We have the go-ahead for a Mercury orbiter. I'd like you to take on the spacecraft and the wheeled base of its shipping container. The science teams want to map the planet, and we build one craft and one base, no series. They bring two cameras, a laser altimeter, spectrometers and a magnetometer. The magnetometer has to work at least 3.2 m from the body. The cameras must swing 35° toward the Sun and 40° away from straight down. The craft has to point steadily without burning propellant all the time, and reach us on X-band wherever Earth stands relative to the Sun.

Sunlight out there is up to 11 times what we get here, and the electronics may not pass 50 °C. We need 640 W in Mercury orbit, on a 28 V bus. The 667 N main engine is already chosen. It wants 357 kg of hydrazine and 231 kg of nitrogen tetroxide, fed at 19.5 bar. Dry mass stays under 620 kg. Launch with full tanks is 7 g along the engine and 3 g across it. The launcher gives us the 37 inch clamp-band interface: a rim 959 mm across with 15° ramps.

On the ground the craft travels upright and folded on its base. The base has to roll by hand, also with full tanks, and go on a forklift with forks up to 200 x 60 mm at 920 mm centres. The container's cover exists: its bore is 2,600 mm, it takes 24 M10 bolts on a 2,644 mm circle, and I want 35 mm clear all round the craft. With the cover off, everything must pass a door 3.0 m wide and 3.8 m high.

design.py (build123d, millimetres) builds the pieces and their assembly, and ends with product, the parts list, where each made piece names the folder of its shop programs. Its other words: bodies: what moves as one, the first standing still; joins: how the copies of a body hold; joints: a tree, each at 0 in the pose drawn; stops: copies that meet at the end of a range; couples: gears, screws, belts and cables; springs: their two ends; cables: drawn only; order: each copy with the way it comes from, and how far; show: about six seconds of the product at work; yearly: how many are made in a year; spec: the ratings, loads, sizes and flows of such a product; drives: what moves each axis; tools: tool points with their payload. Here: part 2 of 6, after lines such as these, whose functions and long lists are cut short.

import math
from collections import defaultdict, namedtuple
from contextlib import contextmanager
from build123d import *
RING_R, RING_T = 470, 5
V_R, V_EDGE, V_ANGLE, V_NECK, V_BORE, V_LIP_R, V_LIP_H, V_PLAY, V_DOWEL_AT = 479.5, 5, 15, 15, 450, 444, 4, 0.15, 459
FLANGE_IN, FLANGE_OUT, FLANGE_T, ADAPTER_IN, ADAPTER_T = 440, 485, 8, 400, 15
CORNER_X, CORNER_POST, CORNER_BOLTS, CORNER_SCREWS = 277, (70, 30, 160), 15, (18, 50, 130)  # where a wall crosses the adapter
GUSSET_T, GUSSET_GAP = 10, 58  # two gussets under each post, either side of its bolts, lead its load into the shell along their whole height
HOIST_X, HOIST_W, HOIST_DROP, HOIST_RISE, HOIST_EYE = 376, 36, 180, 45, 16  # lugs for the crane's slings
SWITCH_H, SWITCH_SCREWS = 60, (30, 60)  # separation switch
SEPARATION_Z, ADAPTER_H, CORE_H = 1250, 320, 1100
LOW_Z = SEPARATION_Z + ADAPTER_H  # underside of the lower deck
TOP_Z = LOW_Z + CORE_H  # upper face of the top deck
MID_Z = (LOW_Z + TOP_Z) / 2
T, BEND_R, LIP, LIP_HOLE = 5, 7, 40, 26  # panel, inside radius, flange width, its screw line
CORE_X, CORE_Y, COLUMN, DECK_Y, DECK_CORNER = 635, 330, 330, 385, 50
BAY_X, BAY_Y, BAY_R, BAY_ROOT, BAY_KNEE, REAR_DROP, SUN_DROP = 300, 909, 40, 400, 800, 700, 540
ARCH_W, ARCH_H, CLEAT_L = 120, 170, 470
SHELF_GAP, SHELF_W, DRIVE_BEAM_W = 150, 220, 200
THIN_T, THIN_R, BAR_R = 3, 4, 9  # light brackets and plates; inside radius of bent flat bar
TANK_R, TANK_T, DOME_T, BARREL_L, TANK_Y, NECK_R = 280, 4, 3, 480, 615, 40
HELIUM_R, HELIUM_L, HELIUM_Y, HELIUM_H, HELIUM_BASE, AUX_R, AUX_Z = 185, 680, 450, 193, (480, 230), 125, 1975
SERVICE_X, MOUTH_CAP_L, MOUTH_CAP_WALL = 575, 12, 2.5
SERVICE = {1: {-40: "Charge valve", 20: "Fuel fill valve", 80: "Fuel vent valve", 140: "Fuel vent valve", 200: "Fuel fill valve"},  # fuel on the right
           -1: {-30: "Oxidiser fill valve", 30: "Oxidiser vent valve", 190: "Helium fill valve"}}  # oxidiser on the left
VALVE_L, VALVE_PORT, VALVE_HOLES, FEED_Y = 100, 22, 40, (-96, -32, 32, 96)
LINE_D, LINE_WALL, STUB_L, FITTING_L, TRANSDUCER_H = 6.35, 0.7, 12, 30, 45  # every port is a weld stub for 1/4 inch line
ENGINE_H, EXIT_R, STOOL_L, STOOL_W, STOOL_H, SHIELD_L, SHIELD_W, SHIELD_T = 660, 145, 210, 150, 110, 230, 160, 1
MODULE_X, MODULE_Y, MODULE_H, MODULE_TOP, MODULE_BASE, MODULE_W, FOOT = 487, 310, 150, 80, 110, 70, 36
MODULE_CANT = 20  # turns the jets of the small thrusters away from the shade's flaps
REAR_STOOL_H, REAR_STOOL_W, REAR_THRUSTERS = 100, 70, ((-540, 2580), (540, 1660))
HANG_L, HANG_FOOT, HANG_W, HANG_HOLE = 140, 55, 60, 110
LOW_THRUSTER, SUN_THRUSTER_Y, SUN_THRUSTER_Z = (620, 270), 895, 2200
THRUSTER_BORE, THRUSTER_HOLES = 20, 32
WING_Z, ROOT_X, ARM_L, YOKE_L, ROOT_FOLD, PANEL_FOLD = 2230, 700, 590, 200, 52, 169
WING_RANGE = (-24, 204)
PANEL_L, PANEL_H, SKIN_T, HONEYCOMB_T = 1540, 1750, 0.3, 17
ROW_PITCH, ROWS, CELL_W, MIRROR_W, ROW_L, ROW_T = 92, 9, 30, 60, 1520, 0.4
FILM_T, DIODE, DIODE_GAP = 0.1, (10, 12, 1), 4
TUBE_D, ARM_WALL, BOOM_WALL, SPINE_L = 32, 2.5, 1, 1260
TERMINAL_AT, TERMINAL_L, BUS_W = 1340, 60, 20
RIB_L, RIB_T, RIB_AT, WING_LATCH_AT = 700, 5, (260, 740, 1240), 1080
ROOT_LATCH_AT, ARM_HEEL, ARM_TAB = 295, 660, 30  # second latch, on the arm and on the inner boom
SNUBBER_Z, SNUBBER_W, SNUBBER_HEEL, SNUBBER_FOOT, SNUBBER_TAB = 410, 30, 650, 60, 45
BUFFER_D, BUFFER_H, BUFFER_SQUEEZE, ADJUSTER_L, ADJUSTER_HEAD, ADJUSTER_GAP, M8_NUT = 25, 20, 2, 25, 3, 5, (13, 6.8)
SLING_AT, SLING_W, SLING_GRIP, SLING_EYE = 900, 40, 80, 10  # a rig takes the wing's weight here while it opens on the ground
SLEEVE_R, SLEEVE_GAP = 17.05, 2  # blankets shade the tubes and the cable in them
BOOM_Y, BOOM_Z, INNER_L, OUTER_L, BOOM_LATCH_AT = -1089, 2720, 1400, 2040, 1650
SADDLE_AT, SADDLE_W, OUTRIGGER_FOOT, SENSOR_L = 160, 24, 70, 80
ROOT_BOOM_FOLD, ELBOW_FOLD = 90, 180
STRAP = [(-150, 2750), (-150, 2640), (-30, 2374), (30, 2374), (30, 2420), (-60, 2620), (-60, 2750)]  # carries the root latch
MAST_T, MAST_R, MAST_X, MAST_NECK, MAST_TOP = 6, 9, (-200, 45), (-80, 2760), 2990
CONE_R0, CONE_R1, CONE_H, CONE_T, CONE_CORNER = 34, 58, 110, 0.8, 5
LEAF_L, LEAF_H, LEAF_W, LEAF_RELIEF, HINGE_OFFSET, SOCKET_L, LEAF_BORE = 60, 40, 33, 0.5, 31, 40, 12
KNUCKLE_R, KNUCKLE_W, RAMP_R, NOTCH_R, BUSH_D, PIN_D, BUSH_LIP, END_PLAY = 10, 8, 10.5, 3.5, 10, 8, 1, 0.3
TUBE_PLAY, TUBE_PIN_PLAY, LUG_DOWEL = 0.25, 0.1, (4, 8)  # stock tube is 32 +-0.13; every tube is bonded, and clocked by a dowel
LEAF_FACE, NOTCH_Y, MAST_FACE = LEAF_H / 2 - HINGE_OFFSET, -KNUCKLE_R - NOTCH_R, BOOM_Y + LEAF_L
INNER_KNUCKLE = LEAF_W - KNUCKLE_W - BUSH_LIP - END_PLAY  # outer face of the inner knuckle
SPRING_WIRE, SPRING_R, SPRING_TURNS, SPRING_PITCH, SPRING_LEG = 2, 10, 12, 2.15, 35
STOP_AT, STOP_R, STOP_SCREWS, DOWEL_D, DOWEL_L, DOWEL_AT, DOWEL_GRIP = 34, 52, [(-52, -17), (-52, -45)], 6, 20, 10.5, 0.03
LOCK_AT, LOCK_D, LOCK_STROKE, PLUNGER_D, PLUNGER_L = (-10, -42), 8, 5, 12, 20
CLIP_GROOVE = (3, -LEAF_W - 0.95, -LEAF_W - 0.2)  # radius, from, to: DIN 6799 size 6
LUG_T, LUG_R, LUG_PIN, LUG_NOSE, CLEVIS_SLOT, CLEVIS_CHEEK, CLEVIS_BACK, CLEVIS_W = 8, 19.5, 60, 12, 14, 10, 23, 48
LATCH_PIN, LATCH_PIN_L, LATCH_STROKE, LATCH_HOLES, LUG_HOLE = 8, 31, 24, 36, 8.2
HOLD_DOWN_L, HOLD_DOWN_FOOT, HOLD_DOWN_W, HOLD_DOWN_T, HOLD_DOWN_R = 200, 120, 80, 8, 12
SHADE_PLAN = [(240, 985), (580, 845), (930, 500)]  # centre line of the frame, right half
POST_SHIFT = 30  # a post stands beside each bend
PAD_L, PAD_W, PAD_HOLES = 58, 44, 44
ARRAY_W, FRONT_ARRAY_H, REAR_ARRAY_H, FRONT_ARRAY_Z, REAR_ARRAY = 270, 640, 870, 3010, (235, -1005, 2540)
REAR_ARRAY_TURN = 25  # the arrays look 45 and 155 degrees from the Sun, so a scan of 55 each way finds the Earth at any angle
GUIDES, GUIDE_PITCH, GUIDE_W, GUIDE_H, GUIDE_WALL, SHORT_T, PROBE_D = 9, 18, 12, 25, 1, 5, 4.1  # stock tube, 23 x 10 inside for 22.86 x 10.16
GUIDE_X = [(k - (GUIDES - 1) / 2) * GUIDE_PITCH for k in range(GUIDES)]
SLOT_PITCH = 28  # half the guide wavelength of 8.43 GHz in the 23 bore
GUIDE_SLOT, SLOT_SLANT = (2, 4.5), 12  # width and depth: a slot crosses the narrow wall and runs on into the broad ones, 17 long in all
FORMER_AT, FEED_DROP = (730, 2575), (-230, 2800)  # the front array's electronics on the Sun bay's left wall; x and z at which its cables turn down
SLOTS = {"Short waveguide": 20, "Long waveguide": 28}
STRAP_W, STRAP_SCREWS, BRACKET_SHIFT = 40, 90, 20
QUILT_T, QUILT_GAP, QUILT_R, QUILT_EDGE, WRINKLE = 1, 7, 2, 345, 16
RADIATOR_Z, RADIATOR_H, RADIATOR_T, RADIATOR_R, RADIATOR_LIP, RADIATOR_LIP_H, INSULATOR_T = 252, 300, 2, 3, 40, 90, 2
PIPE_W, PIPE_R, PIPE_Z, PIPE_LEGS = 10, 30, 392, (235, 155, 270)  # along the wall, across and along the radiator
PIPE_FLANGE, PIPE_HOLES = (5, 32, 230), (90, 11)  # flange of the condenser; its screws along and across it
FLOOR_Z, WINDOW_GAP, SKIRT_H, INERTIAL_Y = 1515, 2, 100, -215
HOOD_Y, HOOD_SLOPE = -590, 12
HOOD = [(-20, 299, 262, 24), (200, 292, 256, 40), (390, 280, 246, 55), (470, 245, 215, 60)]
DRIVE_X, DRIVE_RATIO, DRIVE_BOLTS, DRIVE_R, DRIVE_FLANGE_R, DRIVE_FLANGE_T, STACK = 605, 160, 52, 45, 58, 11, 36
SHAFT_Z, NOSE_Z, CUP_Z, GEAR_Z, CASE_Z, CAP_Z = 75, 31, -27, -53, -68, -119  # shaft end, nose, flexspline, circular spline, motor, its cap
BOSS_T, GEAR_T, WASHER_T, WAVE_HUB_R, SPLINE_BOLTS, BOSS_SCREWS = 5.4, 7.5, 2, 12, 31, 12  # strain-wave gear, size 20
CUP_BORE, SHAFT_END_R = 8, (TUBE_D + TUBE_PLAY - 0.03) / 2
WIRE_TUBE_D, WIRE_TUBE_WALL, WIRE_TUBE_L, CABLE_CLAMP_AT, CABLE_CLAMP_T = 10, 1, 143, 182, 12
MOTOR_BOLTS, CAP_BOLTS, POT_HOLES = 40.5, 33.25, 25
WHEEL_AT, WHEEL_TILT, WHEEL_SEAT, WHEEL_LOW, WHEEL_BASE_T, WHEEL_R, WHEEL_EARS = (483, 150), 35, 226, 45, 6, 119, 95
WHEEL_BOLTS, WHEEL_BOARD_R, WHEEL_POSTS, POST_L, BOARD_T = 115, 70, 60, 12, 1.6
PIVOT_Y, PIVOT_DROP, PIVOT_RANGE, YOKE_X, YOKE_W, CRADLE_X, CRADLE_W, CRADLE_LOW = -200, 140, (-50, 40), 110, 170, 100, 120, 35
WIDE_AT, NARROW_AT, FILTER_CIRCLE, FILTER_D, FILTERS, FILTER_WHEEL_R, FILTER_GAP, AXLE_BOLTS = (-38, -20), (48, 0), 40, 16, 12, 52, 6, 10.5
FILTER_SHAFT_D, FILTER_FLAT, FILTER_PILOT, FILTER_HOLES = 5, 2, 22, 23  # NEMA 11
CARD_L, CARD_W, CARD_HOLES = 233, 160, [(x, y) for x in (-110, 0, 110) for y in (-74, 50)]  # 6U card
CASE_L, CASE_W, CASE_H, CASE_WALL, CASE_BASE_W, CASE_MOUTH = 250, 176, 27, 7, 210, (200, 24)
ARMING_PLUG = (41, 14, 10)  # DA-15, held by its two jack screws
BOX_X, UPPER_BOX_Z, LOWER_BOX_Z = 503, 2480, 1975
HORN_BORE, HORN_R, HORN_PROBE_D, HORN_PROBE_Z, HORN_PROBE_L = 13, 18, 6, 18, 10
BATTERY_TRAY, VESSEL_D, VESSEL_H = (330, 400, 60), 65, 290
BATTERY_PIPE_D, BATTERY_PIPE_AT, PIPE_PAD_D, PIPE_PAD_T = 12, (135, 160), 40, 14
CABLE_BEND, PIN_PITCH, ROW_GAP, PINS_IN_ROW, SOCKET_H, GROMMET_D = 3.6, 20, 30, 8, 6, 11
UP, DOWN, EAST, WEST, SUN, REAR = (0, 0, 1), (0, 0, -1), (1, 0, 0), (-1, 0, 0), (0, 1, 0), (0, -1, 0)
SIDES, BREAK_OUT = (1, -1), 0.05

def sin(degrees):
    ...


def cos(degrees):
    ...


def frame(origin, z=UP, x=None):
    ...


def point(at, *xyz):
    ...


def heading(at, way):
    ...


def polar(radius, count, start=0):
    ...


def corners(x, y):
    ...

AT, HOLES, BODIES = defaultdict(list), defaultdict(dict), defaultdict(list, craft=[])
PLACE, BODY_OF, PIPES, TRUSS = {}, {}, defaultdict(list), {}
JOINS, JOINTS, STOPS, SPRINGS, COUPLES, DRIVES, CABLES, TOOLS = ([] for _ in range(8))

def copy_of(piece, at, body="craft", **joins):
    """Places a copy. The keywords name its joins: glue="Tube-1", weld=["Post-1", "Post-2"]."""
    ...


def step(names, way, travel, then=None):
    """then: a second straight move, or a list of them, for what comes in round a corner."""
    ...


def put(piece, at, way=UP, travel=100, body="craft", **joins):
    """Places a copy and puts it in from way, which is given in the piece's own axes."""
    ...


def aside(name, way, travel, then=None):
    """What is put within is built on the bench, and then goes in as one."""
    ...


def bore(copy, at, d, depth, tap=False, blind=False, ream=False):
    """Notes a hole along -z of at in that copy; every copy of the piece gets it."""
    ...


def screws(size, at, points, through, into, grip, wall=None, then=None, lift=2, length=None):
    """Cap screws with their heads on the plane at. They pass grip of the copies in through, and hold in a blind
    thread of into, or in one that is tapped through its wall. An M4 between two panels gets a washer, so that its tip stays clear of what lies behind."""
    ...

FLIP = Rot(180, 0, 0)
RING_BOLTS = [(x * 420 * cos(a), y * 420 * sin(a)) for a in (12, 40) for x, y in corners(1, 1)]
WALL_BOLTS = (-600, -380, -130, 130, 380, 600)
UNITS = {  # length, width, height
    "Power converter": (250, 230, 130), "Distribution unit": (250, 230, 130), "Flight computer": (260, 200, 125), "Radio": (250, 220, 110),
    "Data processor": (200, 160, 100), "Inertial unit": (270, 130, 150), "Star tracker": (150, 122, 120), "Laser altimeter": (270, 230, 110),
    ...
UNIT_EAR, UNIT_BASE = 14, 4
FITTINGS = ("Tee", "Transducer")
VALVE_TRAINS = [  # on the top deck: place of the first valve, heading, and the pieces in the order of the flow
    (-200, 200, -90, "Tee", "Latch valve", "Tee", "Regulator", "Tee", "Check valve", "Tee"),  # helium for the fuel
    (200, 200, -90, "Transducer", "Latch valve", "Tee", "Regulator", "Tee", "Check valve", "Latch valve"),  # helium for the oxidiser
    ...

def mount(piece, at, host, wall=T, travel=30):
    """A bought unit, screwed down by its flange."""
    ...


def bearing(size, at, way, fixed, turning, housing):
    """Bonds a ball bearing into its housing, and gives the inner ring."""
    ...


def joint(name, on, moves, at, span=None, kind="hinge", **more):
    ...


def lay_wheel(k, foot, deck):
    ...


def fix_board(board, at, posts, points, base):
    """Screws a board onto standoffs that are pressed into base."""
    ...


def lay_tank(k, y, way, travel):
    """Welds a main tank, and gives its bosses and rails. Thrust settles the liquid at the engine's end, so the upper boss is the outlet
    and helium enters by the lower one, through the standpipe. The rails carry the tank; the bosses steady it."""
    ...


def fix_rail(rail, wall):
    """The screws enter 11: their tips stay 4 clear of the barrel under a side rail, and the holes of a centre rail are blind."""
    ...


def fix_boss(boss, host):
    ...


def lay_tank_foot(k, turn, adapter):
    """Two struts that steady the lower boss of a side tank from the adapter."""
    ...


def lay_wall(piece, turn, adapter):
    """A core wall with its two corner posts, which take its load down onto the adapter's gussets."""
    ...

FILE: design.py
def lay_core():
    ring = put("Separation ring", Pos(0, 0, SEPARATION_Z))
    bore(ring, Pos(V_DOWEL_AT, 0, SEPARATION_Z + V_NECK), DOWEL_D + 0.5, V_NECK)
    shell = put("Adapter shell", Pos(0, 0, SEPARATION_Z + V_NECK), weld=ring)
    adapter = put("Adapter plate", Pos(0, 0, LOW_Z - ADAPTER_T), weld=shell)
    post_y = CORE_Y + CORNER_POST[1] / 2
    for x, y in corners(CORNER_X, post_y):
        for s in SIDES:
            turn = math.atan2(y, x) + s * GUSSET_GAP / 2 / math.hypot(x, y)
            put("Adapter gusset", Rot(0, 0, math.degrees(turn)) * frame((0, 0, SEPARATION_Z), REAR, EAST), WEST, 80, weld=[shell, adapter, ring])
    at = Pos(0, 0, SEPARATION_Z) * Rot(0, 0, 180)
    screws(5, at * frame((RING_R, 0, 0), EAST, UP), [(z, 0) for z in SWITCH_SCREWS], shell, put("Separation switch", at, WEST, 40), RING_T)
    deck = put("Lower deck", Pos(0, 0, LOW_Z))
    screws(5, Pos(0, 0, LOW_Z + T), RING_BOLTS, deck, adapter, T, ADAPTER_T)
    centre, rails = lay_tank(1, 0, UP, 60)
    fix_boss(centre[0], deck)
    walls = []
    for s, piece in zip(SIDES, ("Sun wall", "Rear wall")):
        walls.append(lay_wall(piece, Rot(0, 0, 90 - 90 * s), adapter))
        screws(5, Pos(0, 0, LOW_Z + 2 * T), [(x, s * (CORE_Y - LIP_HOLE)) for x in WALL_BOLTS if abs(x) > COLUMN], walls[-1], deck, T, T)
    for s, rail in zip(SIDES, rails):
        lay_side(s, walls, deck, rail)
    tops, cleats = [centre[1]], []
    for k, (s, wall, piece) in enumerate(zip(SIDES, walls, ("Sun bay", "Rear bay")), 2):
        foot = lay_tank_foot(k, 90 + 90 * s, adapter)
        bosses, rails = lay_tank(k, s * TANK_Y, UP, 60)
        fix_boss(bosses[0], foot)
        tops.append(bosses[1])
        at = Rot(0, 0, 90 - 90 * s) * Pos(0, CORE_Y, TOP_Z - T)
        with aside(piece.lower(), (0, s, 0), 600):
            bay = put(piece, at)
            for turn, reach in ((-90, BAY_X), (0, (BAY_Y - CORE_Y) / 2), (90, BAY_X)):
                cleats.append(put("Cleat", at * Pos(0, (BAY_Y - CORE_Y) / 2) * Rot(0, 0, turn) * Pos(0, reach - T) * FLIP, glue=bay))
            if s > 0:  # the front array runs at up to 280 C, so its phase shifters stand in here, at the temperature of the tanks
                mount("Beam former", frame((T - BAY_X, *FORMER_AT), EAST, SUN), bay)
        screws(5, at * frame((0, T, 0), SUN, EAST), [(x * (BAY_X + LIP_HOLE), z) for x in SIDES for z in range(25, BAY_ROOT, 70)], bay, wall, T, T)
        for rail in rails:
            fix_rail(rail, bay)
    top = put("Top deck", Pos(0, 0, TOP_Z - T))
    for s, wall in zip(SIDES, walls):
        screws(5, Pos(0, 0, TOP_Z), [(x, s * (CORE_Y - LIP_HOLE)) for x in WALL_BOLTS], top, wall, T, T)
    for cleat in cleats:
        if cleat != cleats[4]:
            screws(5, PLACE[cleat] * FLIP * Pos(0, -LIP / 2, T), [(k * (CLEAT_L / 2 - 50) / 3, 0) for k in (-3, -1, 1, 3)], top, cleat, T, T)
    for boss in tops:
        fix_boss(boss, top)
    for x, y in corners(HOIST_X, CORE_Y):
        at = frame((x, y, TOP_Z), (0, y, 0), (-y, 0, 0))
        screws(5, at * Pos(0, 0, T), [(0, -HOIST_DROP * k / 4) for k in range(1, 5)], put("Hoist lug", at, SUN, HOIST_DROP + 40), walls[y < 0], T, T)


def fix_pad(pad, host, lift):
    screws(4, PLACE[pad] * Pos(0, 0, T), [(s * PAD_HOLES / 2, 0) for s in SIDES], pad, host, T, T, lift=lift)


def fix_channel(channel, walls, points):
    """Screws the two flanges of a channel that spans the core; points are (x, z)."""
    for s, wall in zip(SIDES, walls):
        screws(5, frame((0, s * CORE_Y, 0), (0, s, 0), EAST), [(x, -s * z) for x, z in points], wall, channel, T, T)


def train(at, host, *pieces):
    """Valves, tees and transducers, welded stub to stub along x. at is the place of the first valve. Gives the last copy."""
    lengths = [FITTING_L if piece in FITTINGS else VALVE_L for piece in pieces]
    first, names = lengths.index(VALVE_L), {}
    for k in [*range(first, len(pieces)), *range(first)[::-1]]:
        place = at * Pos(sum(lengths[:k]) + lengths[k] / 2 - sum(lengths[:first]) - VALVE_L / 2)
        names[k] = put(pieces[k], place, travel=50, weld=[names[n] for n in (k - 1, k + 1) if n in names])
        if pieces[k] not in FITTINGS:
            screws(4, place * Pos(0, 0, UNIT_BASE), [(0, s * VALVE_HOLES / 2) for s in SIDES], names[k], host, UNIT_BASE, T)
    return names[len(pieces) - 1]


def on_wall(sx, sy, z):
    """A place on the inner face of a core wall, its x upright and its socket outward."""
    return frame((sx * BOX_X, sy * (CORE_Y - T), z), (0, -sy, 0), (0, 0, -sx * sy))


def lay_side(s, walls, deck, rail):
    """One of the two open sides of the core, with its wheels, valves, electronics and wing drive."""
    side = Rot(0, 0, 90 - 90 * s)
    cross = put("Cross wall", side * frame((COLUMN - T, 0, MID_Z), EAST, SUN), UP, 330)
    fix_channel(cross, walls, [(s * (COLUMN - T + LIP_HOLE), MID_Z + z) for z in range(-490, 500, 140)])
    fix_rail(rail, cross)
    for k, y, turn in ((2 - s, 1, 90), (3 - s, -1, 0)):
        lay_wheel(k, side * Pos(WHEEL_AT[0], y * WHEEL_AT[1], LOW_Z + T) * Rot(0, 0, turn), deck)
    if s > 0:
        feeds = [train(frame((COLUMN, y, AUX_Z), EAST, UP), cross, *["Tee"] * (y != FEED_Y[2]), "Latch valve") for y in FEED_Y]
        put("Manifold", frame((COLUMN + VALVE_PORT, 0, AUX_Z + VALVE_L / 2), EAST, UP), weld=feeds)
    else:
        mount("Auxiliary tank", frame((-COLUMN, 0, AUX_Z), WEST, SUN), cross)
    boxes = {1: ("Flight computer", "Drive case", "Power converter", "Distribution unit"), -1: ("Flight computer", "Data processor", "Radio", "Radio")}[s]
    for k, piece in enumerate(boxes):
        at = on_wall(s, SIDES[k % 2], (LOWER_BOX_Z, UPPER_BOX_Z)[k // 2])
        lay_drive_case(at, walls[k % 2]) if piece == "Drive case" else mount(piece, at, walls[k % 2])
    shelf_x, shelves = CORE_X - SHELF_W / 2, {}
    with aside(f"{hand(s)} shelves", (s, 0, 0), 300):
        beam = put("Drive beam", side * frame((DRIVE_X, 0, WING_Z), WEST, UP))
        for z in SIDES:
            shelves[z] = put("Shelf", side * frame((shelf_x, 0, WING_Z + z * SHELF_GAP / 2), (0, 0, z), (0, -z, 0)))
            face = side * frame((DRIVE_X - LIP_HOLE, 0, WING_Z + z * (SHELF_GAP / 2 + T)), (0, 0, z), SUN)
            screws(5, face, [(k * (DRIVE_BEAM_W / 2 - 25), 0) for k in (-1, 0, 1)], shelves[z], beam, T, T)
        put("Cable clamp", side * frame((DRIVE_X - CABLE_CLAMP_AT, 0, WING_Z), WEST, UP), glue=shelves[-1])
    for z, shelf in shelves.items():
        fix_channel(shelf, walls, [(s * (shelf_x + x), WING_Z + z * (SHELF_GAP / 2 + LIP_HOLE)) for x in (-70, 70)])
    lay_drive(s, beam)
    if s < 0:
        mount("Heater unit", Pos(-BOX_X + 15, 0, WING_Z + SHELF_GAP / 2 + T) * Rot(0, 0, 90), shelves[1])
    for z in SIDES:
        for y, wall in zip(SIDES, walls):
            corner = (s * (CORE_X + RADIATOR_R - PIPE_W / 2), y * (CORE_Y - T - PIPE_W / 2), WING_Z + z * PIPE_Z)
            PIPES[s, z].append(put(f"{hand(s * y * z).title()} heat pipe", frame(corner, (0, 0, z), (s, 0, 0)), EAST, 260, glue=wall))


def lay_drive_case(at, wall):
    at = at * Rot(0, 0, 90)
    with aside("drive case", heading(at, UP), 40):
        base = put("Case base", at)
        posts = [put("Standoff", at * Pos(x, y), DOWN, 20, press=base) for x, y in CARD_HOLES]
        board = put("Drive board", at * Pos(0, 0, POST_L))
        fix_board(board, at * Pos(0, 0, POST_L), posts, CARD_HOLES, base)
        cover = put("Case cover", at * Pos(0, 0, WHEEL_BASE_T))
        for screw in screws(3, at * FLIP, corners((CASE_L - CASE_WALL) / 2, 60), base, cover, WHEEL_BASE_T):
            bore(wall, PLACE[screw] * FLIP, 7, T)
    screws(4, at * Pos(0, 0, WHEEL_BASE_T), corners(CASE_L / 2 - 10, CASE_BASE_W / 2 - 8), base, wall, WHEEL_BASE_T, T)


def wing_side(s):
    """The left wing is the right one, turned over about y."""
    return Pos(0, 0, WING_Z) * Rot(0, 90 - 90 * s, 0)


def hand(s):
    return "right" if s > 0 else "left"


def released(limb):
    """Both pins of a wing or of the boom, pulled."""
    return {f"{limb} latch": LATCH_STROKE, f"{limb} root latch": LATCH_STROKE}


def drive_place(s):
    return wing_side(s) * frame((DRIVE_X, 0, 0), EAST, SUN)


def lay_drive(s, beam):
    """Stepper motor, strain-wave gear, two output bearings and potentiometer on a hollow axis; it goes in from outside as one."""
    at, out, motor = drive_place(s), f"{hand(s)} wing", f"{hand(s)} wing motor"
    back, lid = at * FLIP, at * Pos(0, 0, CAP_Z - 8) * FLIP
    with aside(f"{out} drive", heading(at, UP), 160):
        housing = put("Drive housing", at)
        outer = bearing("6907", at * Pos(0, 0, 21), UP, "craft", out, housing)
        put("Drive spacer", at, DOWN, body=out)
        inner = bearing("6907", at * Pos(0, 0, CUP_Z + WASHER_T), DOWN, "craft", out, housing)
        shaft = put("Output shaft", at, body=out, press=[outer, inner])
        for x, y in polar(DOWEL_AT, 2, 90):
            bore(shaft, at * Pos(x, y, SHAFT_Z), DOWEL_D - DOWEL_GRIP, DOWEL_L / 2 + 1, blind=True, ream=True)
            put("Dowel", at * Pos(x, y, SHAFT_Z - DOWEL_L / 2), UP, 15, out, press=shaft)
        put("Root socket", at * Pos(0, 0, SHAFT_Z), UP, 20, out, glue=shaft)
        washer = put("Shaft washer", at * Pos(0, 0, CUP_Z), DOWN, body=out)
        cup = put("Flexspline", at, DOWN, body=out)
        screws(5, back * Pos(0, 0, BOSS_T - CUP_Z), polar(BOSS_SCREWS, 8), [cup, washer], shaft, BOSS_T + WASHER_T + 0.1)
        ring = put("Circular spline", at, DOWN)
        screws(3, back * Pos(0, 0, GEAR_T - GEAR_Z), polar(SPLINE_BOLTS, 12, 15), ring, housing, GEAR_T)
        with aside(motor, heading(at, DOWN), 60):
            case = put("Motor housing", at)
            front = bearing("6802", at * Pos(0, 0, -73), DOWN, "craft", motor, case)
            stator = put("Stepper stator", at * Pos(0, 0, -77 - STACK), DOWN, glue=case)
            spindle = put("Rotor shaft", at, DOWN, body=motor, press=front)
            rotor = put("Stepper rotor", at * Pos(0, 0, -77 - STACK), DOWN, body=motor, glue=spindle)
            with aside(f"{motor} cap", heading(at, DOWN), 30):
                cap = put("Motor cap", at)
                JOINS.append([bearing("6802", at * Pos(0, 0, -121), UP, "craft", motor, cap), spindle, "press"])
            screws(3, lid, polar(CAP_BOLTS, 4, 45), cap, case, 8)
            wave = put("Wave generator", at, body=motor, glue=spindle)
            hub = at * frame((WAVE_HUB_R, 0, GEAR_Z + 4), EAST)
            bore(wave, hub, 3, 5, tap=True)
            put("Set screw", hub * Pos(0, 0, -0.5), UP, 6, motor)
        screws(3, back * Pos(0, 0, 74), polar(MOTOR_BOLTS, 4), case, housing, 6)
        tube = put("Wire tube", back, UP, WIRE_TUBE_L + 10, out, glue=shaft)
        track = copy_of("Potentiometer", lid)
        step([track, copy_of("Potentiometer wiper", lid, out, glue=tube)], heading(at, DOWN), 30)
        screws(3, lid * Pos(0, 0, 3), polar(POT_HOLES, 2), track, cap, 3, 11)
        bore(cap, lid * Pos(0, POT_HOLES), 5, 11)
    bore(beam, at, 2 * DRIVE_R + 0.4, T)
    screws(5, at * Pos(0, 0, DRIVE_FLANGE_T), polar(DRIVE_BOLTS, 6), housing, beam, DRIVE_FLANGE_T, T)
    axis = frame(at.position, EAST)
    joint(out, "craft", out, axis, WING_RANGE, after={**released(hand(s)), f"{hand(s)} panel": PANEL_FOLD, f"{hand(s)} arm": ROOT_FOLD})
    joint(motor, "craft", motor, axis)
    COUPLES.append({"follows": motor, "drive": out, "ratio": -DRIVE_RATIO, "between": [wave, cup], "unit": True})
    # 0.55 N m running and 0.8 N m holding, through 160:1 at 70 per cent. It turns the open wing under its weight;
    # a half-open wing is weightless in flight, and on the ground it hangs from its sling lug
    DRIVES.append({"joint": out, "by": [stator, rotor], "rated": 60, "peak": 90, "speed": 2})


def lay_camera(deck):
    """Wide and narrow camera on one cradle, which a geared stepper tilts."""
    top = Pos(0, PIVOT_Y, LOW_Z)
    at = top * Pos(0, 0, -PIVOT_DROP)
    drive, idle = (at * frame((s * (YOKE_X + T), 0, 0), (s, 0, 0), SUN) for s in SIDES)
    web, cheek = at * Pos(0, 0, -CRADLE_LOW), at * frame((-CRADLE_X, 0, 0), WEST, SUN)
    motor_at = web * Pos(WIDE_AT[0], WIDE_AT[1] + FILTER_CIRCLE)
    wheel_at = motor_at * Pos(0, 0, -THIN_T - FILTER_GAP) * FLIP
    with aside("camera pivot", DOWN, 330):
        yoke = put("Camera yoke", top)
        cradle = put("Camera cradle", at, DOWN, body="camera")
        actuator, output = copy_of("Pivot actuator", drive), copy_of("Pivot output", drive, "camera")
        step([actuator, output], EAST, 30)
        for side in (drive, idle):
            bore(yoke, side, 31, T)
        screws(4, drive * Pos(0, 0, UNIT_BASE), corners(26, 26), actuator, yoke, UNIT_BASE, T)
        screws(3, at * frame((CRADLE_X - THIN_T, 0, 0), WEST, SUN), polar(AXLE_BOLTS, 3), cradle, output, THIN_T)
        axle = put("Pivot axle", cheek, body="camera")
        screws(3, cheek * Pos(0, 0, 5), polar(AXLE_BOLTS, 3), axle, cradle, 5, THIN_T)
        with aside("pivot bearing", WEST, 30):
            housing = put("Pivot housing", idle)
            JOINS.append([bearing("608", idle, DOWN, "craft", "camera", housing), axle, "press"])
        screws(3, idle * Pos(0, 0, 10), polar(19.5, 3), housing, yoke, 10, T)
        case, rotor = copy_of("Filter motor", motor_at, "camera"), copy_of("Filter motor shaft", motor_at, "filter wheel")
        step([case, rotor], UP, 22, (0, 150, 0))
        bore(cradle, motor_at, FILTER_PILOT + 0.3, THIN_T)
        screws(2.5, motor_at * Pos(0, 0, -THIN_T) * FLIP, corners(FILTER_HOLES / 2, FILTER_HOLES / 2), cradle, case, THIN_T)
        for piece, (x, y), lens, holes in (("Wide camera", WIDE_AT, 20.4, 16), ("Narrow camera", NARROW_AT, 50.4, 24)):
            camera = copy_of(piece, web * Pos(x, y), "camera")
            step([camera], UP, 65, (0, -150, 0))
            bore(cradle, web * Pos(x, y), lens, THIN_T)
            screws(3, web * Pos(x, y, -THIN_T) * FLIP, corners(holes, holes), cradle, camera, THIN_T)
        with aside("filters", DOWN, 80):
            wheel = put("Filter wheel", wheel_at, body="filter wheel", glue=rotor)
            step([copy_of("Filter", wheel_at * Pos(x, y), "filter wheel", glue=wheel) for x, y in polar(FILTER_CIRCLE, FILTERS, 90)], DOWN, 10)
    bore(yoke, top, 40, T)
    bore(deck, top * Pos(0, 0, T), 40, T)
    screws(5, top * Pos(0, 0, -T) * FLIP, corners(YOKE_X - 25, YOKE_W / 2 - 12), yoke, deck, T, T)
    joint("camera", "craft", "camera", frame(at.position, EAST), PIVOT_RANGE)  # positive toward the Sun
    joint("filter wheel", "camera", "filter wheel", motor_at)
    DRIVES.append({"joint": "camera", "by": [actuator, output], "rated": 4, "peak": 6, "speed": 1.1})
    DRIVES.append({"joint": "filter wheel", "by": [case, rotor], "rated": 0.02, "peak": 0.03, "speed": 75})


def thruster(at, bracket):
    """A 4.4 N thruster in a bracket's face; it fires along z."""
    name = put("Small thruster", at, travel=70)
    bore(bracket, at, THRUSTER_BORE, T)
    screws(3, at * Pos(0, 0, 3), polar(THRUSTER_HOLES / 2, 2), name, bracket, 3, T)


def hung_thruster(at, host):
    bracket = put("Thruster angle", at)
    screws(4, at * Pos(0, 0, T), [(14 - HANG_FOOT, s * 18) for s in SIDES], bracket, host, T, T)
    thruster(at * frame((0, 0, HANG_HOLE), EAST, SUN), bracket)


def stool(piece, at, host, base, width):
    name = put(piece, at)
    screws(4, at * Pos(0, 0, T), corners(base / 2 + FOOT - 9, width / 2 - 12), name, host, T, T)
    return name


def horn(at, host, wall):
    with aside(f"horn {len(AT['Horn']) + 1}", heading(at, UP), 100):
        name, side = put("Horn", at), at * frame((0, HORN_R, HORN_PROBE_Z), SUN)
        bore(name, side, HORN_PROBE_D - DOWEL_GRIP, HORN_R - HORN_BORE + 1, ream=True)
        put("Horn probe", side, travel=20, press=name)
    screws(4, at * Pos(0, 0, 4), polar(22.5, 2), name, host, 4, wall)


def lay_underside(deck):
    under = Pos(0, 0, LOW_Z) * FLIP
    for piece in ("Instrument blanket", "Right corner blanket", "Left corner blanket"):
        put(piece, Pos(0, 0, LOW_Z - QUILT_T), DOWN, ADAPTER_H + 20, glue=deck)
    lay_camera(deck)
    for piece, x, y, turn in (("Laser altimeter", 0, -200, 0), ("Optical spectrometer", -265, 0, 90), ("X-ray spectrometer", 250, -90, 90)):
        mount(piece, under * Pos(x, y) * Rot(0, 0, turn), deck)
    for x, y in corners(*LOW_THRUSTER):
        hung_thruster(under * Pos(x, y) * Rot(0, 0, 180 * (x < 0)), deck)
    horn(under * Pos(560, 0), deck, T)
    # Below the deck and outside the blankets, where a hand reaches it from under the stowed wing
    panel = mount("Umbilical panel", under * Pos(-560, 0), deck)
    at = PLACE[panel] * Pos(-25, 0, UNITS["Umbilical panel"][2]) * Rot(0, 0, 90)
    screws(3, at * Pos(0, 0, ARMING_PLUG[2]), polar(ARMING_PLUG[0] / 2 - 4, 2), put("Arming plug", at), panel, ARMING_PLUG[2])


def battery_pipe(y):
    """Name and length of a heat pipe that takes the battery's heat up to its sloping radiator, and carries it."""
    return "Long battery pipe" if y > 0 else "Short battery pipe", HOOD[-1][0] + (QUILT_T + y * sin(HOOD_SLOPE)) / cos(HOOD_SLOPE) - BATTERY_TRAY[2]


def lay_hood(deck):
    blanket = put("Battery blanket", Pos(0, HOOD_Y, TOP_Z), travel=520, glue=deck)
    radiator = put("Battery radiator", hood_top() * Pos(0, 0, QUILT_T))
    for piece, length in (battery_pipe(s * BATTERY_PIPE_AT[1]) for s in SIDES):
        for k, at in enumerate(AT[piece], 1):
            bore(blanket, at * Pos(0, 0, length + 7), PIPE_PAD_D + 2, 16)
            screws(5, at * Pos(0, 0, length) * Rot(HOOD_SLOPE, 0, 0) * Pos(0, 0, RADIATOR_T), [(0, 0)], radiator, f"{piece}-{k}", RADIATOR_T)


def lay_top(deck):
    top = Pos(0, 0, TOP_Z)
    put("Deck blanket", top, glue=deck)
    with aside("engine", UP, 100):
        engine_stool = put("Engine stool", top * Rot(0, 0, 90))
        engine = put("Engine", top * Pos(0, 0, STOOL_H))
        bore(engine_stool, top * Pos(0, 0, STOOL_H), 70, T)
        screws(5, top * Pos(0, 0, STOOL_H - T) * FLIP, corners(36, 36), engine_stool, engine, T)
        shields = [put("Engine shield", top * Pos(0, 0, STOOL_H + 40) * Rot(0, 0, turn), SUN, 150) for turn in (0, 180)]
        for shield in shields:
            screws(4, PLACE[shield] * Pos(0, 0, 1), [(s * 36, 36) for s in SIDES], shield, engine, 1)
    screws(5, top * Pos(0, 0, T), corners(STOOL_W / 2 - 15, STOOL_L / 2 + FOOT - 9), engine_stool, deck, T, T)
    for x, y, turn, *pieces in VALVE_TRAINS:
        train(top * Pos(x, y) * Rot(0, 0, turn), deck, *pieces)
    mount("Inertial unit", top * Pos(0, INERTIAL_Y), deck)
    skirt = put("Valve skirt", top, travel=ENGINE_H + 20, sew="Deck blanket-1")
    for s in SIDES:
        step([copy_of(f"{hand(s).title()} valve lid", top * Pos(0, 0, SKIRT_H), sew=skirt)], (s, 0, 0), CORE_X)
    lean = math.degrees(math.atan2((MODULE_BASE - MODULE_TOP) / 2, MODULE_H - T))
    for x, y in corners(MODULE_X, MODULE_Y):
        canted = top * Pos(x, y) * Rot(0, 0, -math.copysign(MODULE_CANT, x * y))
        at = canted * Rot(0, 0, 180 * (x < 0))
        module = stool("Thruster module", at, deck, MODULE_BASE, MODULE_W)
        thruster(at * Pos(MODULE_BASE / 2) * Rot(0, -lean, 0) * frame((T, 0, MODULE_H / 2), EAST, SUN), module)
        seat = canted * Pos(0, 0, MODULE_H) * Rot(0, 0, 180 * (y < 0))
        screws(4, seat * Pos(0, 0, UNIT_BASE), polar(24, 2), put("Large thruster", seat), module, UNIT_BASE, T)
    seat = top * Pos(0, HELIUM_Y)
    vessel, (x, y) = put("Helium vessel", seat), (v / 2 - 15 for v in HELIUM_BASE)
    for s in SIDES:
        screws(5, seat * Pos(0, 0, T), [(s * x, y), (s * x, -y)], vessel, deck, T, T, (s * 140, 0, 0))
    for s, row in SERVICE.items():
        for y, piece in row.items():
            train(top * Pos(s * SERVICE_X, y) * Rot(0, 0, 90 + 90 * s), deck, piece, *["Transducer"] * (piece == "Charge valve"))
    for s in SIDES:
        mount("Star tracker", top * Pos(s * 120, 790) * Rot(0, 0, 90), deck)
    mount("Particle spectrometer", top * Pos(-560, -150) * Rot(0, 0, 90), deck)
    mount("Plasma spectrometer", top * Pos(560, -150) * Rot(0, 0, -90), deck)
    horn(top * Pos(-560, 100) * Rot(0, 0, -90), deck, T)
    with aside("battery", UP, 100):
        tray = put("Battery tray", top * Pos(0, HOOD_Y))
        seat = top * Pos(0, HOOD_Y, BATTERY_TRAY[2])
        screws(5, seat * Pos(0, 0, -T) * FLIP, corners(140, 105), tray, put("Battery", seat), T)
        for x, y in corners(*BATTERY_PIPE_AT):
            screws(5, seat * Pos(x, y, -T) * FLIP, [(0, 0)], tray, put(battery_pipe(y)[0], seat * Pos(x, y)), T)
    screws(5, top * Pos(0, HOOD_Y, T), corners(BATTERY_TRAY[0] / 2 + FOOT - 9, 100), tray, deck, T, T)


def on_rear(x, z):
    return frame((x, -CORE_Y, z), REAR, UP)


REAR_UNITS = (("Gamma-ray spectrometer", -490, 1760), ("Neutron spectrometer", 490, 2480), ("Sun sensor", -440, 2250), ("Sun sensor", 440, 2250))
REAR_HORN = (-490, 2380)


def lay_outside(deck, sun_wall, rear_wall):
    """Blankets, and what looks out through them."""
    quilts = [put(f"{hand(s).title()} blanket", Pos(s * CORE_X, 0, MID_Z), (s, 0, 0), 320, glue=[sun_wall, rear_wall]) for s in SIDES]
    for (s, z), pipes in PIPES.items():
        level, holes = WING_Z + z * RADIATOR_Z, [(k * (RADIATOR_LIP_H / 2 - 15), 0) for k in SIDES]
        lips = [frame((s * (CORE_X - 14), y * CORE_Y, level), (0, y, 0), UP) for y in SIDES]
        with aside(f"radiator {len(AT['Radiator']) + 1}", (s, 0, 0), 100):
            radiator = put("Radiator", frame((s * CORE_X, 0, level), (s, 0, 0), SUN))
            for lip in lips:
                step([copy_of("Insulator", lip * Pos(*hole), glue=radiator) for hole in holes], heading(lip, DOWN), 20)
        for lip, wall in zip(lips, (sun_wall, rear_wall)):
            for screw in screws(4, lip * Pos(0, 0, INSULATOR_T + RADIATOR_T), holes, radiator, wall, INSULATOR_T + RADIATOR_T, T):
                bore(quilts[s < 0], PLACE[screw] * Pos(0, 0, QUILT_GAP - INSULATOR_T), 10, T)
        for y, pipe in zip(SIDES, pipes):
            face = frame((s * (CORE_X + RADIATOR_R + RADIATOR_T), y * (CORE_Y - T - PIPE_W / 2 - PIPE_LEGS[1]), level), (s, 0, 0), UP)
            screws(4, face, [(k * PIPE_HOLES[0], n * PIPE_HOLES[1]) for k in (-1, 0, 1) for n in SIDES], radiator, pipe, RADIATOR_T, PIPE_FLANGE[0])
    with aside("rear blanket", REAR, 700):
        put("Rear floor", Pos(0, 0, FLOOR_Z), SUN, 650, sew=put("Rear blanket", Pos(0, -CORE_Y - QUILT_GAP - QUILT_T, 0), sew=quilts))
    with aside("sun blanket", SUN, 650):
        put("Sun floor", Pos(0, 0, FLOOR_Z - QUILT_T), DOWN, sew=put("Sun blanket", Pos(0, CORE_Y, TOP_Z - T), glue="Sun bay-1"))
    for s in SIDES:
        hung_thruster(frame((s * BAY_X, SUN_THRUSTER_Y, SUN_THRUSTER_Z), (s, 0, 0), SUN), "Sun bay-1")
    for x, z in REAR_THRUSTERS:
        at = on_rear(x, z) * Rot(0, 0, 90)
        with aside(f"rear thruster {hand(x)}", REAR, 100):
            bracket = put("Thruster stool", at)
            thruster(at * Pos(0, 0, REAR_STOOL_H), bracket)
        screws(4, at * Pos(0, 0, T), corners(REAR_STOOL_W / 2 + FOOT - 9, MODULE_W / 2 - 12), bracket, rear_wall, T, T)
    for piece, x, z in REAR_UNITS:
        mount(piece, on_rear(x, z), rear_wall)
    horn(on_rear(*REAR_HORN), rear_wall, T)
    with aside("rear array", UP, 700):
        bracket = put("Array bracket", array_foot())
        at = Pos(REAR_ARRAY) * Rot(0, 0, REAR_ARRAY_TURN) * frame((0, 0, 0), REAR, EAST)
        panel = lay_array("Rear array plate", "Long waveguide", "Phase shifter", at)
        screws(4, array_foot() * frame((0, MAST_T, 90), SUN, EAST), corners(60, 40), bracket, panel, MAST_T, T)
        put("Rear radome", at * Pos(0, 0, T), glue=panel)
    (x, y, _), line = array_foot().position, T + LIP / 2 - BAY_Y
    screws(5, Pos(x - (line - y) * sin(REAR_ARRAY_TURN) / cos(REAR_ARRAY_TURN), line, TOP_Z + MAST_T), polar(55, 2), [bracket, deck], "Cleat-5", MAST_T + T, T)


def array_foot():
    """The heel of the rear array's bracket, at the level of the top deck."""
    return Pos(*REAR_ARRAY[:2], TOP_Z) * Rot(0, 0, REAR_ARRAY_TURN) * Pos(-BRACKET_SHIFT, 0)

def lay_array(piece, guide, feeder, at):
    """Waveguides welded side by side on a plate. Behind it, the feeder couples into each by a loop under its last slot.
    The probe holes are drilled through plate and guides together, after welding."""
    feed = guide_slots(guide)[-1][0]
    with aside(piece.lower(), heading(at, UP), 100):
        panel = put(piece, at)
        for k, x in enumerate(GUIDE_X, 1):
            place = at * Pos(x, 0, T) * Rot(0, 0, 90)
            with aside(f"{guide.lower()} {k}", heading(at, UP), 30):
                name = put(guide, place)
                for s in SIDES:
                    put("Guide short", place * frame((s * SLOTS[guide] * SLOT_PITCH / 2, 0, GUIDE_H / 2), (s, 0, 0), SUN), travel=10, weld=name)
            JOINS.append([name, panel, "weld"])
            bore(name, place * Pos(feed, 0) * FLIP, PROBE_D, GUIDE_WALL)
            bore(panel, at * Pos(x, feed, T), PROBE_D, T)
        mount(feeder, at * Pos(0, feed) * FLIP, panel)
    return panel


def guide_slots(guide):
    """Places and slants of the radiating slots, which lie half a guide wavelength apart and lean to alternate sides."""
    return [((k - (SLOTS[guide] - 1) / 2) * SLOT_PITCH, SLOT_SLANT * (-1) ** k) for k in range(SLOTS[guide])]


def past(at, fold):
    """The line of the next tube beyond a hinge. x runs along a tube, y toward the side that it folds to."""
    return at * Pos(0, HINGE_OFFSET) * Rot(0, 0, fold) * Pos(0, -HINGE_OFFSET)


def lay_hinge(name, at, fold, on, way, travel, after):
    """A sprung hinge, folded. It opens until the two leaves butt, and a plunger drops into the stop plate. Gives the leaves."""
    axis, leaves, lock = at * Pos(0, HINGE_OFFSET), [], f"{name} lock"
    face = axis * Pos(0, 0, LEAF_W + T)
    with aside(f"{name} hinge", way, travel):
        for body, place in ((on, axis), (name, axis * Rot(0, 0, fold) * Rot(0, 180, 0))):
            with aside(f"{name} leaf {len(leaves) + 1}", heading(place, WEST), 80):
                leaves.append(put("Hinge leaf", place, body=body))
                put("Hinge bush", place * Pos(0, 0, LEAF_W - KNUCKLE_W), DOWN, 12, body, press=leaves[-1])
                put("Hinge bush", place * Pos(0, 0, KNUCKLE_W - INNER_KNUCKLE) * FLIP, DOWN, 12, body, press=leaves[-1])
        mouth = place * Pos(*LOCK_AT, LEAF_RELIEF - LEAF_W) * FLIP
        bore(leaves[1], mouth, PLUNGER_D, PLUNGER_L, blind=True)
        plunger = [copy_of("Plunger", mouth, name, glue=leaves[1]), copy_of("Plunger pin", mouth, lock)]
        step(plunger, heading(mouth, UP), PLUNGER_L + 2)
        with aside(f"{name} spring", heading(axis * Rot(0, 0, fold / 2), SUN), 80):
            spring = put(f"Spring {fold}", axis, body=on)
            put("Spring arbor", axis, body=on, travel=40)
        stop = put("Stop plate", axis * Pos(0, 0, LEAF_W), body=on)
        put("Hinge pin", axis, body=on)
        put("E-clip", axis * Pos(0, 0, CLIP_GROOVE[1] + 0.025), SUN, 20, on)
        screws(5, face, STOP_SCREWS, stop, leaves[0], T)
        bore(stop, face, PIN_D, T, ream=True)
        bore(stop, face * Pos(-LOCK_AT[0], LOCK_AT[1]), LOCK_D + 0.4, T)
        bore(stop, face * Pos(SOCKET_L / 2 - LEAF_L, -HINGE_OFFSET), 12, T)
        if fold <= 90:
            seat = face * Rot(0, 0, fold) * Pos(STOP_AT, LEAF_FACE + DOWEL_D / 2)
            bore(stop, seat, DOWEL_D - DOWEL_GRIP, T, ream=True)
            STOPS.append({"joint": name, "at": 0, "between": [leaves[1], put("Stop pin", seat * FLIP, DOWN, 30, on, press=stop)]})
    joint(name, on, name, axis * FLIP, (0, fold), after=after)
    joint(lock, name, lock, mouth, (0, LOCK_STROKE), "slide", after={**after, name: fold}, holds_by=plunger)
    STOPS.append({"joint": name, "at": fold, "between": leaves[::-1]})
    first, *_, last = spring_ends(fold)
    SPRINGS.append({"copy": spring, "from": [on, point(axis, *first)], "to": [name, point(axis, *last)]})
    return leaves


def spring_ends(fold):
    """Tips of the two legs of a hinge spring."""
    half = (SPRING_TURNS + fold / 360) * SPRING_PITCH / 2
    return Vector(-SPRING_LEG, -SPRING_R, -half), point(Rot(0, 0, fold), SPRING_LEG, -SPRING_R, half)


def pin_tube(tube, leaf, way):
    """Clocks a tube that is bonded into a leaf with a dowel. way: the side of the leaf that the stop plate leaves free."""
    half = LEAF_W - LEAF_RELIEF * (way < 0)
    at = PLACE[leaf] * frame((SOCKET_L / 2 - LEAF_L, -HINGE_OFFSET, 0), (0, 0, way))
    JOINS.append([leaf, tube, "glue"])
    bore(leaf, at * Pos(0, 0, half), DOWEL_D - DOWEL_GRIP, half - TUBE_D / 2 + 1, ream=True)
    bore(tube, at * Pos(0, 0, TUBE_D / 2), DOWEL_D + TUBE_PIN_PLAY, T)
    put("Dowel", at * Pos(0, 0, half - DOWEL_L), UP, DOWEL_L + 2, BODY_OF[leaf], press=leaf)


def pin_lug(lug, tube):
    at, (d, length) = PLACE[lug] * frame((0, 0, 0), EAST), LUG_DOWEL
    bore(lug, at * Pos(0, 0, LUG_R), d - DOWEL_GRIP, T, ream=True)
    bore(tube, at * Pos(0, 0, TUBE_D / 2), d + TUBE_PIN_PLAY, T)
    put("Lug dowel", at * Pos(0, 0, LUG_R - length), UP, length + 2, BODY_OF[lug], press=lug)


def lay_clevis(at, bracket, wall, then=None):
    """at: on the axis of the tube whose lug it takes."""
    seat = at * Pos(0, LUG_PIN)
    clevis = put("Latch clevis", seat, travel=80)
    screws(4, seat * frame((0, CLEVIS_BACK + wall, 0), SUN, UP), polar(10, 2), bracket, clevis, wall, then=then)
    return clevis


def lay_puller(name, clevis):
    """The pyrotechnic pin puller that holds a lug in its clevis."""
    face = PLACE[clevis] * frame((CLEVIS_SLOT / 2 + CLEVIS_CHEEK, 0, 0), EAST, UP)
    body, pin = copy_of("Pin puller", face), copy_of("Puller pin", face, name)
    step([body, pin], heading(face, UP), LATCH_PIN_L + 4)
    screws(4, face * Pos(0, 0, UNIT_BASE), polar(LATCH_HOLES / 2, 2), body, clevis, UNIT_BASE, CLEVIS_CHEEK, heading(PLACE[clevis], UP) * 950, lift=55)
    joint(name, "craft", name, face, (0, LATCH_STROKE), "slide")
    DRIVES.append({"joint": name, "by": [body, pin], "rated": 500, "peak": 1000, "speed": 1000})


def lay_latch(name, at, bracket, wall):
    """A clevis that goes on over its lug, and its pin puller."""
    clevis = lay_clevis(at, bracket, wall, heading(at, UP) * 950 + heading(at, EAST) * 150)
    lay_puller(name, clevis)
    return clevis


def wing_frames(s):
    """Tube lines at the root hinge, along the arm, at the panel hinge and along the spine."""
    root = wing_side(s) * Pos(ROOT_X)
    arm = past(root, ROOT_FOLD)
    elbow = arm * Pos(ARM_L) * FLIP
    return root, arm, elbow, past(elbow, PANEL_FOLD)


def along(at, x):
    return at * frame((x, 0, 0), EAST, UP)


def hold_down():
    """Plan of the bracket that carries a wing's latch: its outer face, from its tip in to the rear wall."""
    spine = wing_frames(1)[3]
    back, way = point(spine, WING_LATCH_AT, LUG_PIN + CLEVIS_BACK, 0), heading(spine, EAST)
    heel = back + way * ((-CORE_Y - back.Y) / way.Y)
    return heel.X, [(way.X * HOLD_DOWN_L, way.Y * HOLD_DOWN_L), (0, 0), (-HOLD_DOWN_FOOT, 0)]


def arm_bracket():
    """Plan of the bracket that carries an arm's latch, from the Sun wall outward."""
    arm = wing_frames(1)[1]
    tip = point(arm, ROOT_LATCH_AT + ARM_TAB, LUG_PIN + CLEVIS_BACK, 0) - Vector(ARM_HEEL, CORE_Y, WING_Z)
    knee = heading(arm, SUN) * tip.dot(heading(arm, SUN))
    return [(-HOLD_DOWN_FOOT, 0), (0, 0), (knee.X, knee.Y), (tip.X, tip.Y)]


def snubber():
    """Plan of the bracket that carries a buffer, from its tab to the rear wall, and the adjuster's place on it."""
    spine = wing_frames(1)[3]
    way, out = heading(spine, EAST), heading(spine, REAR)
    knee = out * ((spine.position - Vector(SNUBBER_HEEL, -CORE_Y, WING_Z)).dot(out) + LEAF_H / 2 - BUFFER_H + BUFFER_SQUEEZE - ADJUSTER_HEAD - ADJUSTER_GAP)
    tip = knee + way * SNUBBER_TAB
    return [(tip.X, tip.Y), (knee.X, knee.Y), (0, 0), (-SNUBBER_FOOT, 0)], frame(tip - way * SNUBBER_W / 2, out)


def lay_hold_downs(s, sun_wall, rear_wall):
    """Gives the brackets for the latches of panel and arm."""
    brackets = []
    for piece, x, y, wall in (("Hold-down bracket", hold_down()[0], -1, rear_wall), ("Arm bracket", ARM_HEEL, 1, sun_wall)):
        heel = wing_side(s) * Pos(x, y * CORE_Y)
        if y < 0:
            with aside(f"{hand(s)} hold-down", REAR, 100):
                brackets.append(put(piece, heel))
                put("Hold-down web", heel, weld=brackets[-1])
        else:
            brackets.append(put(piece, heel, SUN))
        screws(4, heel * frame((32 - HOLD_DOWN_FOOT, y * HOLD_DOWN_T, 0), (0, y, 0), UP), corners(25, 20), brackets[-1], wall, HOLD_DOWN_T, T,
               (-s * 100, -250, 0) if y < 0 else None)
    for z in SIDES:
        heel = wing_side(s) * Pos(SNUBBER_HEEL, -CORE_Y, z * SNUBBER_Z)
        bracket = put("Snubber bracket", heel, REAR)
        screws(5, heel * frame((-SNUBBER_FOOT + 20, -T, 0), REAR, EAST), polar(11, 2), bracket, rear_wall, T, T)
        seat = heel * snubber()[1]
        bore(bracket, seat, 8, T, tap=True)
        adjuster = put("Adjuster", seat * Pos(0, 0, ADJUSTER_GAP), travel=ADJUSTER_L)
        put("Nut M8", seat * Pos(0, 0, -T) * FLIP, travel=ADJUSTER_L - T)
        put("Buffer", seat * Pos(0, 0, ADJUSTER_GAP + ADJUSTER_HEAD), glue=adjuster)
    return brackets


def lay_wing(s, brackets):
    """One latch frees the panel while a second holds the arm, so each lug leaves its clevis straight along the slot."""
    root, arm, elbow, spine = wing_frames(s)
    wing, arm_body, panel_body, latch = (f"{hand(s)} {part}" for part in ("wing", "arm", "panel", "latch"))
    face = spine * Pos(YOKE_L + PANEL_L / 2, -LEAF_H / 2) * Rot(90, 0, 0)
    with aside(f"{wing} whole", (s, 0, 0), 150):
        back = put("Back skin", face, body=panel_body)
        core = put("Honeycomb", face * Pos(0, 0, SKIN_T), body=panel_body, glue=back)
        front = put("Front skin", face * Pos(0, 0, SKIN_T + HONEYCOMB_T), body=panel_body, glue=core)
        film = put("Insulating film", face * Pos(0, 0, 2 * SKIN_T + HONEYCOMB_T), body=panel_body, glue=front)
        rows = PLACE[film] * Pos(0, 0, FILM_T)
        strings, mirrors = ([copy_of(piece, rows * Pos(0, side * (k - shift) * ROW_PITCH), panel_body, glue=film) for side in SIDES for k in range(1, ROWS + 1)]
                            for piece, shift in (("Cell row", 0), ("Mirror row", 0.5)))
        for names in (strings, mirrors):
            step(names, heading(face, UP), 10)
        ribs = [copy_of("Panel rib", along(spine, x), panel_body, glue=back) for x in RIB_AT]
        lug = copy_of("Latch lug", along(spine, WING_LATCH_AT), panel_body)
        tube = copy_of("Spine", along(spine, LEAF_L - SOCKET_L), panel_body, glue=[*ribs, lug])
        with aside(f"{wing} spine", heading(spine, SUN), 60):
            for name in (tube, ribs[1], lug, ribs[2]):
                step([name], heading(spine, EAST), SPINE_L)
            step(ribs[:1], heading(spine, WEST), SPINE_L)
            pin_lug(lug, tube)
            put("Spine sleeve", along(spine, LEAF_L + SLEEVE_GAP), DOWN, RIB_AT[0], panel_body, glue=tube)
        put("Sling lug", face * Pos(SLING_AT - YOKE_L - PANEL_L / 2) * Rot(0, 0, 90 + 90 * s) * Pos(0, PANEL_H / 2) * Rot(0, 180, 0), body=panel_body, glue=back)
        put("Wing terminal", spine * frame((TERMINAL_AT + TERMINAL_L / 2, -LEAF_H / 2, 0), SUN, EAST), body=panel_body, glue=back)
        bus = put("Bus strip", face, EAST, PANEL_L / 4, panel_body, glue=[film, back])
        step([copy_of("String diode", PLACE[row] * Pos((ROW_L + DIODE_GAP) / 2, 0, ROW_T), panel_body, weld=[row, bus]) for row in strings], heading(face, UP), 10)
        band_strip = put("Return strip", rows, UP, 10, panel_body, glue=film)
        step([copy_of("Panel cap", rows * Pos(x - YOKE_L - PANEL_L / 2, 0, ROW_T), panel_body, glue=band_strip) for x in RIB_AT], heading(face, UP), 10)
        outer = lay_hinge(panel_body, elbow, PANEL_FOLD, arm_body, heading(spine, WEST), 60, after={latch: LATCH_STROKE})
        pin_tube(tube, outer[1], 1)
        with aside(f"{wing} arm", heading(arm, WEST), 50):
            tube = put("Wing arm", along(arm, LEAF_L - SOCKET_L), body=arm_body)
            pin_lug(put("Latch lug", along(arm, ROOT_LATCH_AT), DOWN, ARM_L, arm_body, glue=tube), tube)
            for x, way in ((LEAF_L + SLEEVE_GAP, DOWN), (ROOT_LATCH_AT + LUG_T / 2 + SLEEVE_GAP, UP)):
                put("Arm sleeve", along(arm, x), way, ARM_L, arm_body, glue=tube)
        pin_tube(tube, outer[0], -1)
        inner = lay_hinge(arm_body, root, ROOT_FOLD, wing, heading(arm, WEST), 50, after={**released(hand(s)), panel_body: PANEL_FOLD})
        pin_tube(tube, inner[1], 1)
        put("Root plug", along(root, SOCKET_L - LEAF_L), DOWN, LEAF_L, wing, glue=inner[0])
    for turn, half in ((0, LEAF_W), (180, LEAF_W - LEAF_RELIEF)):  # two dowels take the torque, two screws keep the wing on
        bore(inner[0], root * Rot(turn, 0, 0) * frame((0, 0, DOWEL_AT), EAST), DOWEL_D + 0.1, LEAF_L - SOCKET_L)
        at = root * Pos(SOCKET_L / 2 - LEAF_L) * Rot(turn, 0, 0) * Pos(0, 0, half)
        screws(5, at, [(0, 0)], inner[0], f"Output shaft-{1 + (s < 0)}", half - SHAFT_END_R, SHAFT_END_R - 4, heading(at, UP) * 900)
    STOPS.append({"joint": panel_body, "at": 0, "between": [lug, lay_latch(latch, spine * Pos(WING_LATCH_AT), brackets[0], HOLD_DOWN_T)]})
    lay_latch(f"{hand(s)} root latch", arm * Pos(ROOT_LATCH_AT) * Rot(0, 180, 0), brackets[1], HOLD_DOWN_T)


def boom_frames():
    root = Location(Plane((0, BOOM_Y, BOOM_Z), x_dir=REAR, z_dir=EAST))
    inner = past(root, ROOT_BOOM_FOLD)
    elbow = inner * Pos(INNER_L) * FLIP
    return root, inner, elbow, past(elbow, ELBOW_FOLD)


def boom_latch():
    """The outer boom's line at its latch, turned so that the lug points sideways."""
    return boom_frames()[3] * Pos(BOOM_LATCH_AT) * Rot(90, 0, 0)


def lay_boom(deck):
    root, inner, elbow, outer = boom_frames()
    mast = put("Boom mast", Pos(0, MAST_FACE, TOP_Z))
    screws(5, Pos(0, T + LIP / 2 - BAY_Y, TOP_Z + MAST_T), [(MAST_X[0] + 30, 0), (MAST_X[1] - 30, 0)], [mast, deck], "Cleat-5", MAST_T + T, T)
    seat = along(root, -LEAF_L - MAST_T) * FLIP
    bore(mast, seat, GROMMET_D, MAST_T)
    put("Mast socket", along(root, SOCKET_L - LEAF_L), DOWN, LEAF_L, glue=mast)
    with aside("root latch", REAR, 100):
        strap = put("Latch strap", frame((0, MAST_FACE, 0), REAR, EAST))
        clevis = lay_clevis(inner * Pos(ROOT_LATCH_AT) * Rot(0, 180, 0), strap, HOLD_DOWN_T)
    screws(5, PLACE[strap] * Pos(STRAP[0][0] + 45, BOOM_Z, HOLD_DOWN_T), corners(25, 18), strap, mast, HOLD_DOWN_T, MAST_T)
    heel = Pos(-LUG_PIN - CLEVIS_BACK, MAST_FACE, boom_latch().position.Z)
    outrigger = put("Outrigger", heel, REAR)
    screws(5, heel * frame((12 - OUTRIGGER_FOOT, -T, 0), REAR, UP), polar(25, 2), outrigger, mast, T, MAST_T)
    with aside("boom", REAR, 120):
        top = lay_hinge("boom", root, ROOT_BOOM_FOLD, "craft", UP, 50, after={**released("boom"), "boom elbow": 90})
        put("Root plug", along(root, SOCKET_L - LEAF_L), DOWN, LEAF_L, glue=top[0])
        tube = put("Inner boom", along(inner, LEAF_L - SOCKET_L), body="boom")
        pin_tube(tube, top[1], 1)
        saddle = put("Saddle", along(inner, SADDLE_AT), travel=INNER_L, body="boom", glue=tube)
        pin_lug(put("Latch lug", along(inner, ROOT_LATCH_AT), travel=INNER_L, body="boom", glue=tube), tube)
        # In flight the elbow opens first; over the stand the boom must swing out part of the way before it can
        low = lay_hinge("boom elbow", elbow, ELBOW_FOLD, "boom", DOWN, 50, after={**released("boom"), "boom": 41})
        pin_tube(tube, low[0], -1)
        tube = put("Outer boom", along(outer, LEAF_L - SOCKET_L), body="boom elbow")
        pin_tube(tube, low[1], 1)
        pin_lug(put("Latch lug", along(boom_latch(), 0), travel=450, body="boom elbow", glue=tube), tube)
        put("Sensor shade", along(outer, OUTER_L - CONE_H / 2), body="boom elbow", glue=tube)
        sensor = put("Magnetometer", along(outer, OUTER_L), body="boom elbow", glue=tube)
    screws(5, seat, polar(24, 2), mast, top[0], MAST_T)
    lay_puller("boom root latch", clevis)
    lay_latch("boom latch", boom_latch(), outrigger, T)
    STOPS.append({"joint": "boom elbow", "at": 0, "between": [tube, saddle]})
    TOOLS.append({"on": sensor, "at": point(PLACE[sensor], 0, 0, SENSOR_L), "payload_kg": 0})


def hood_top():
    return Pos(0, HOOD_Y, TOP_Z + HOOD[-1][0]) * Rot(HOOD_SLOPE, 0, 0)


def hoop_plan():
    return [(-x, y) for x, y in SHADE_PLAN[::-1]] + SHADE_PLAN


def facet(s, k, share, z):
    """A place on the middle plane of a side facet of the shade, z outward and y upright."""
    a, b = (Vector(s * x, y, z) for x, y in SHADE_PLAN[k:k + 2])
    return frame(a + (b - a) * share, Vector(UP).cross(b - a) * s, (a - b) * s)


def post_places():
    """Where the four posts meet a hoop, from left to right, with z along the hoop."""
    plan = [Vector(p) for p in hoop_plan()]
    return [frame(plan[k] + (plan[to] - plan[k]).normalized() * POST_SHIFT, plan[to] - plan[k], UP) for k, to in ((1, 0), (2, 3), (3, 2), (4, 5))]
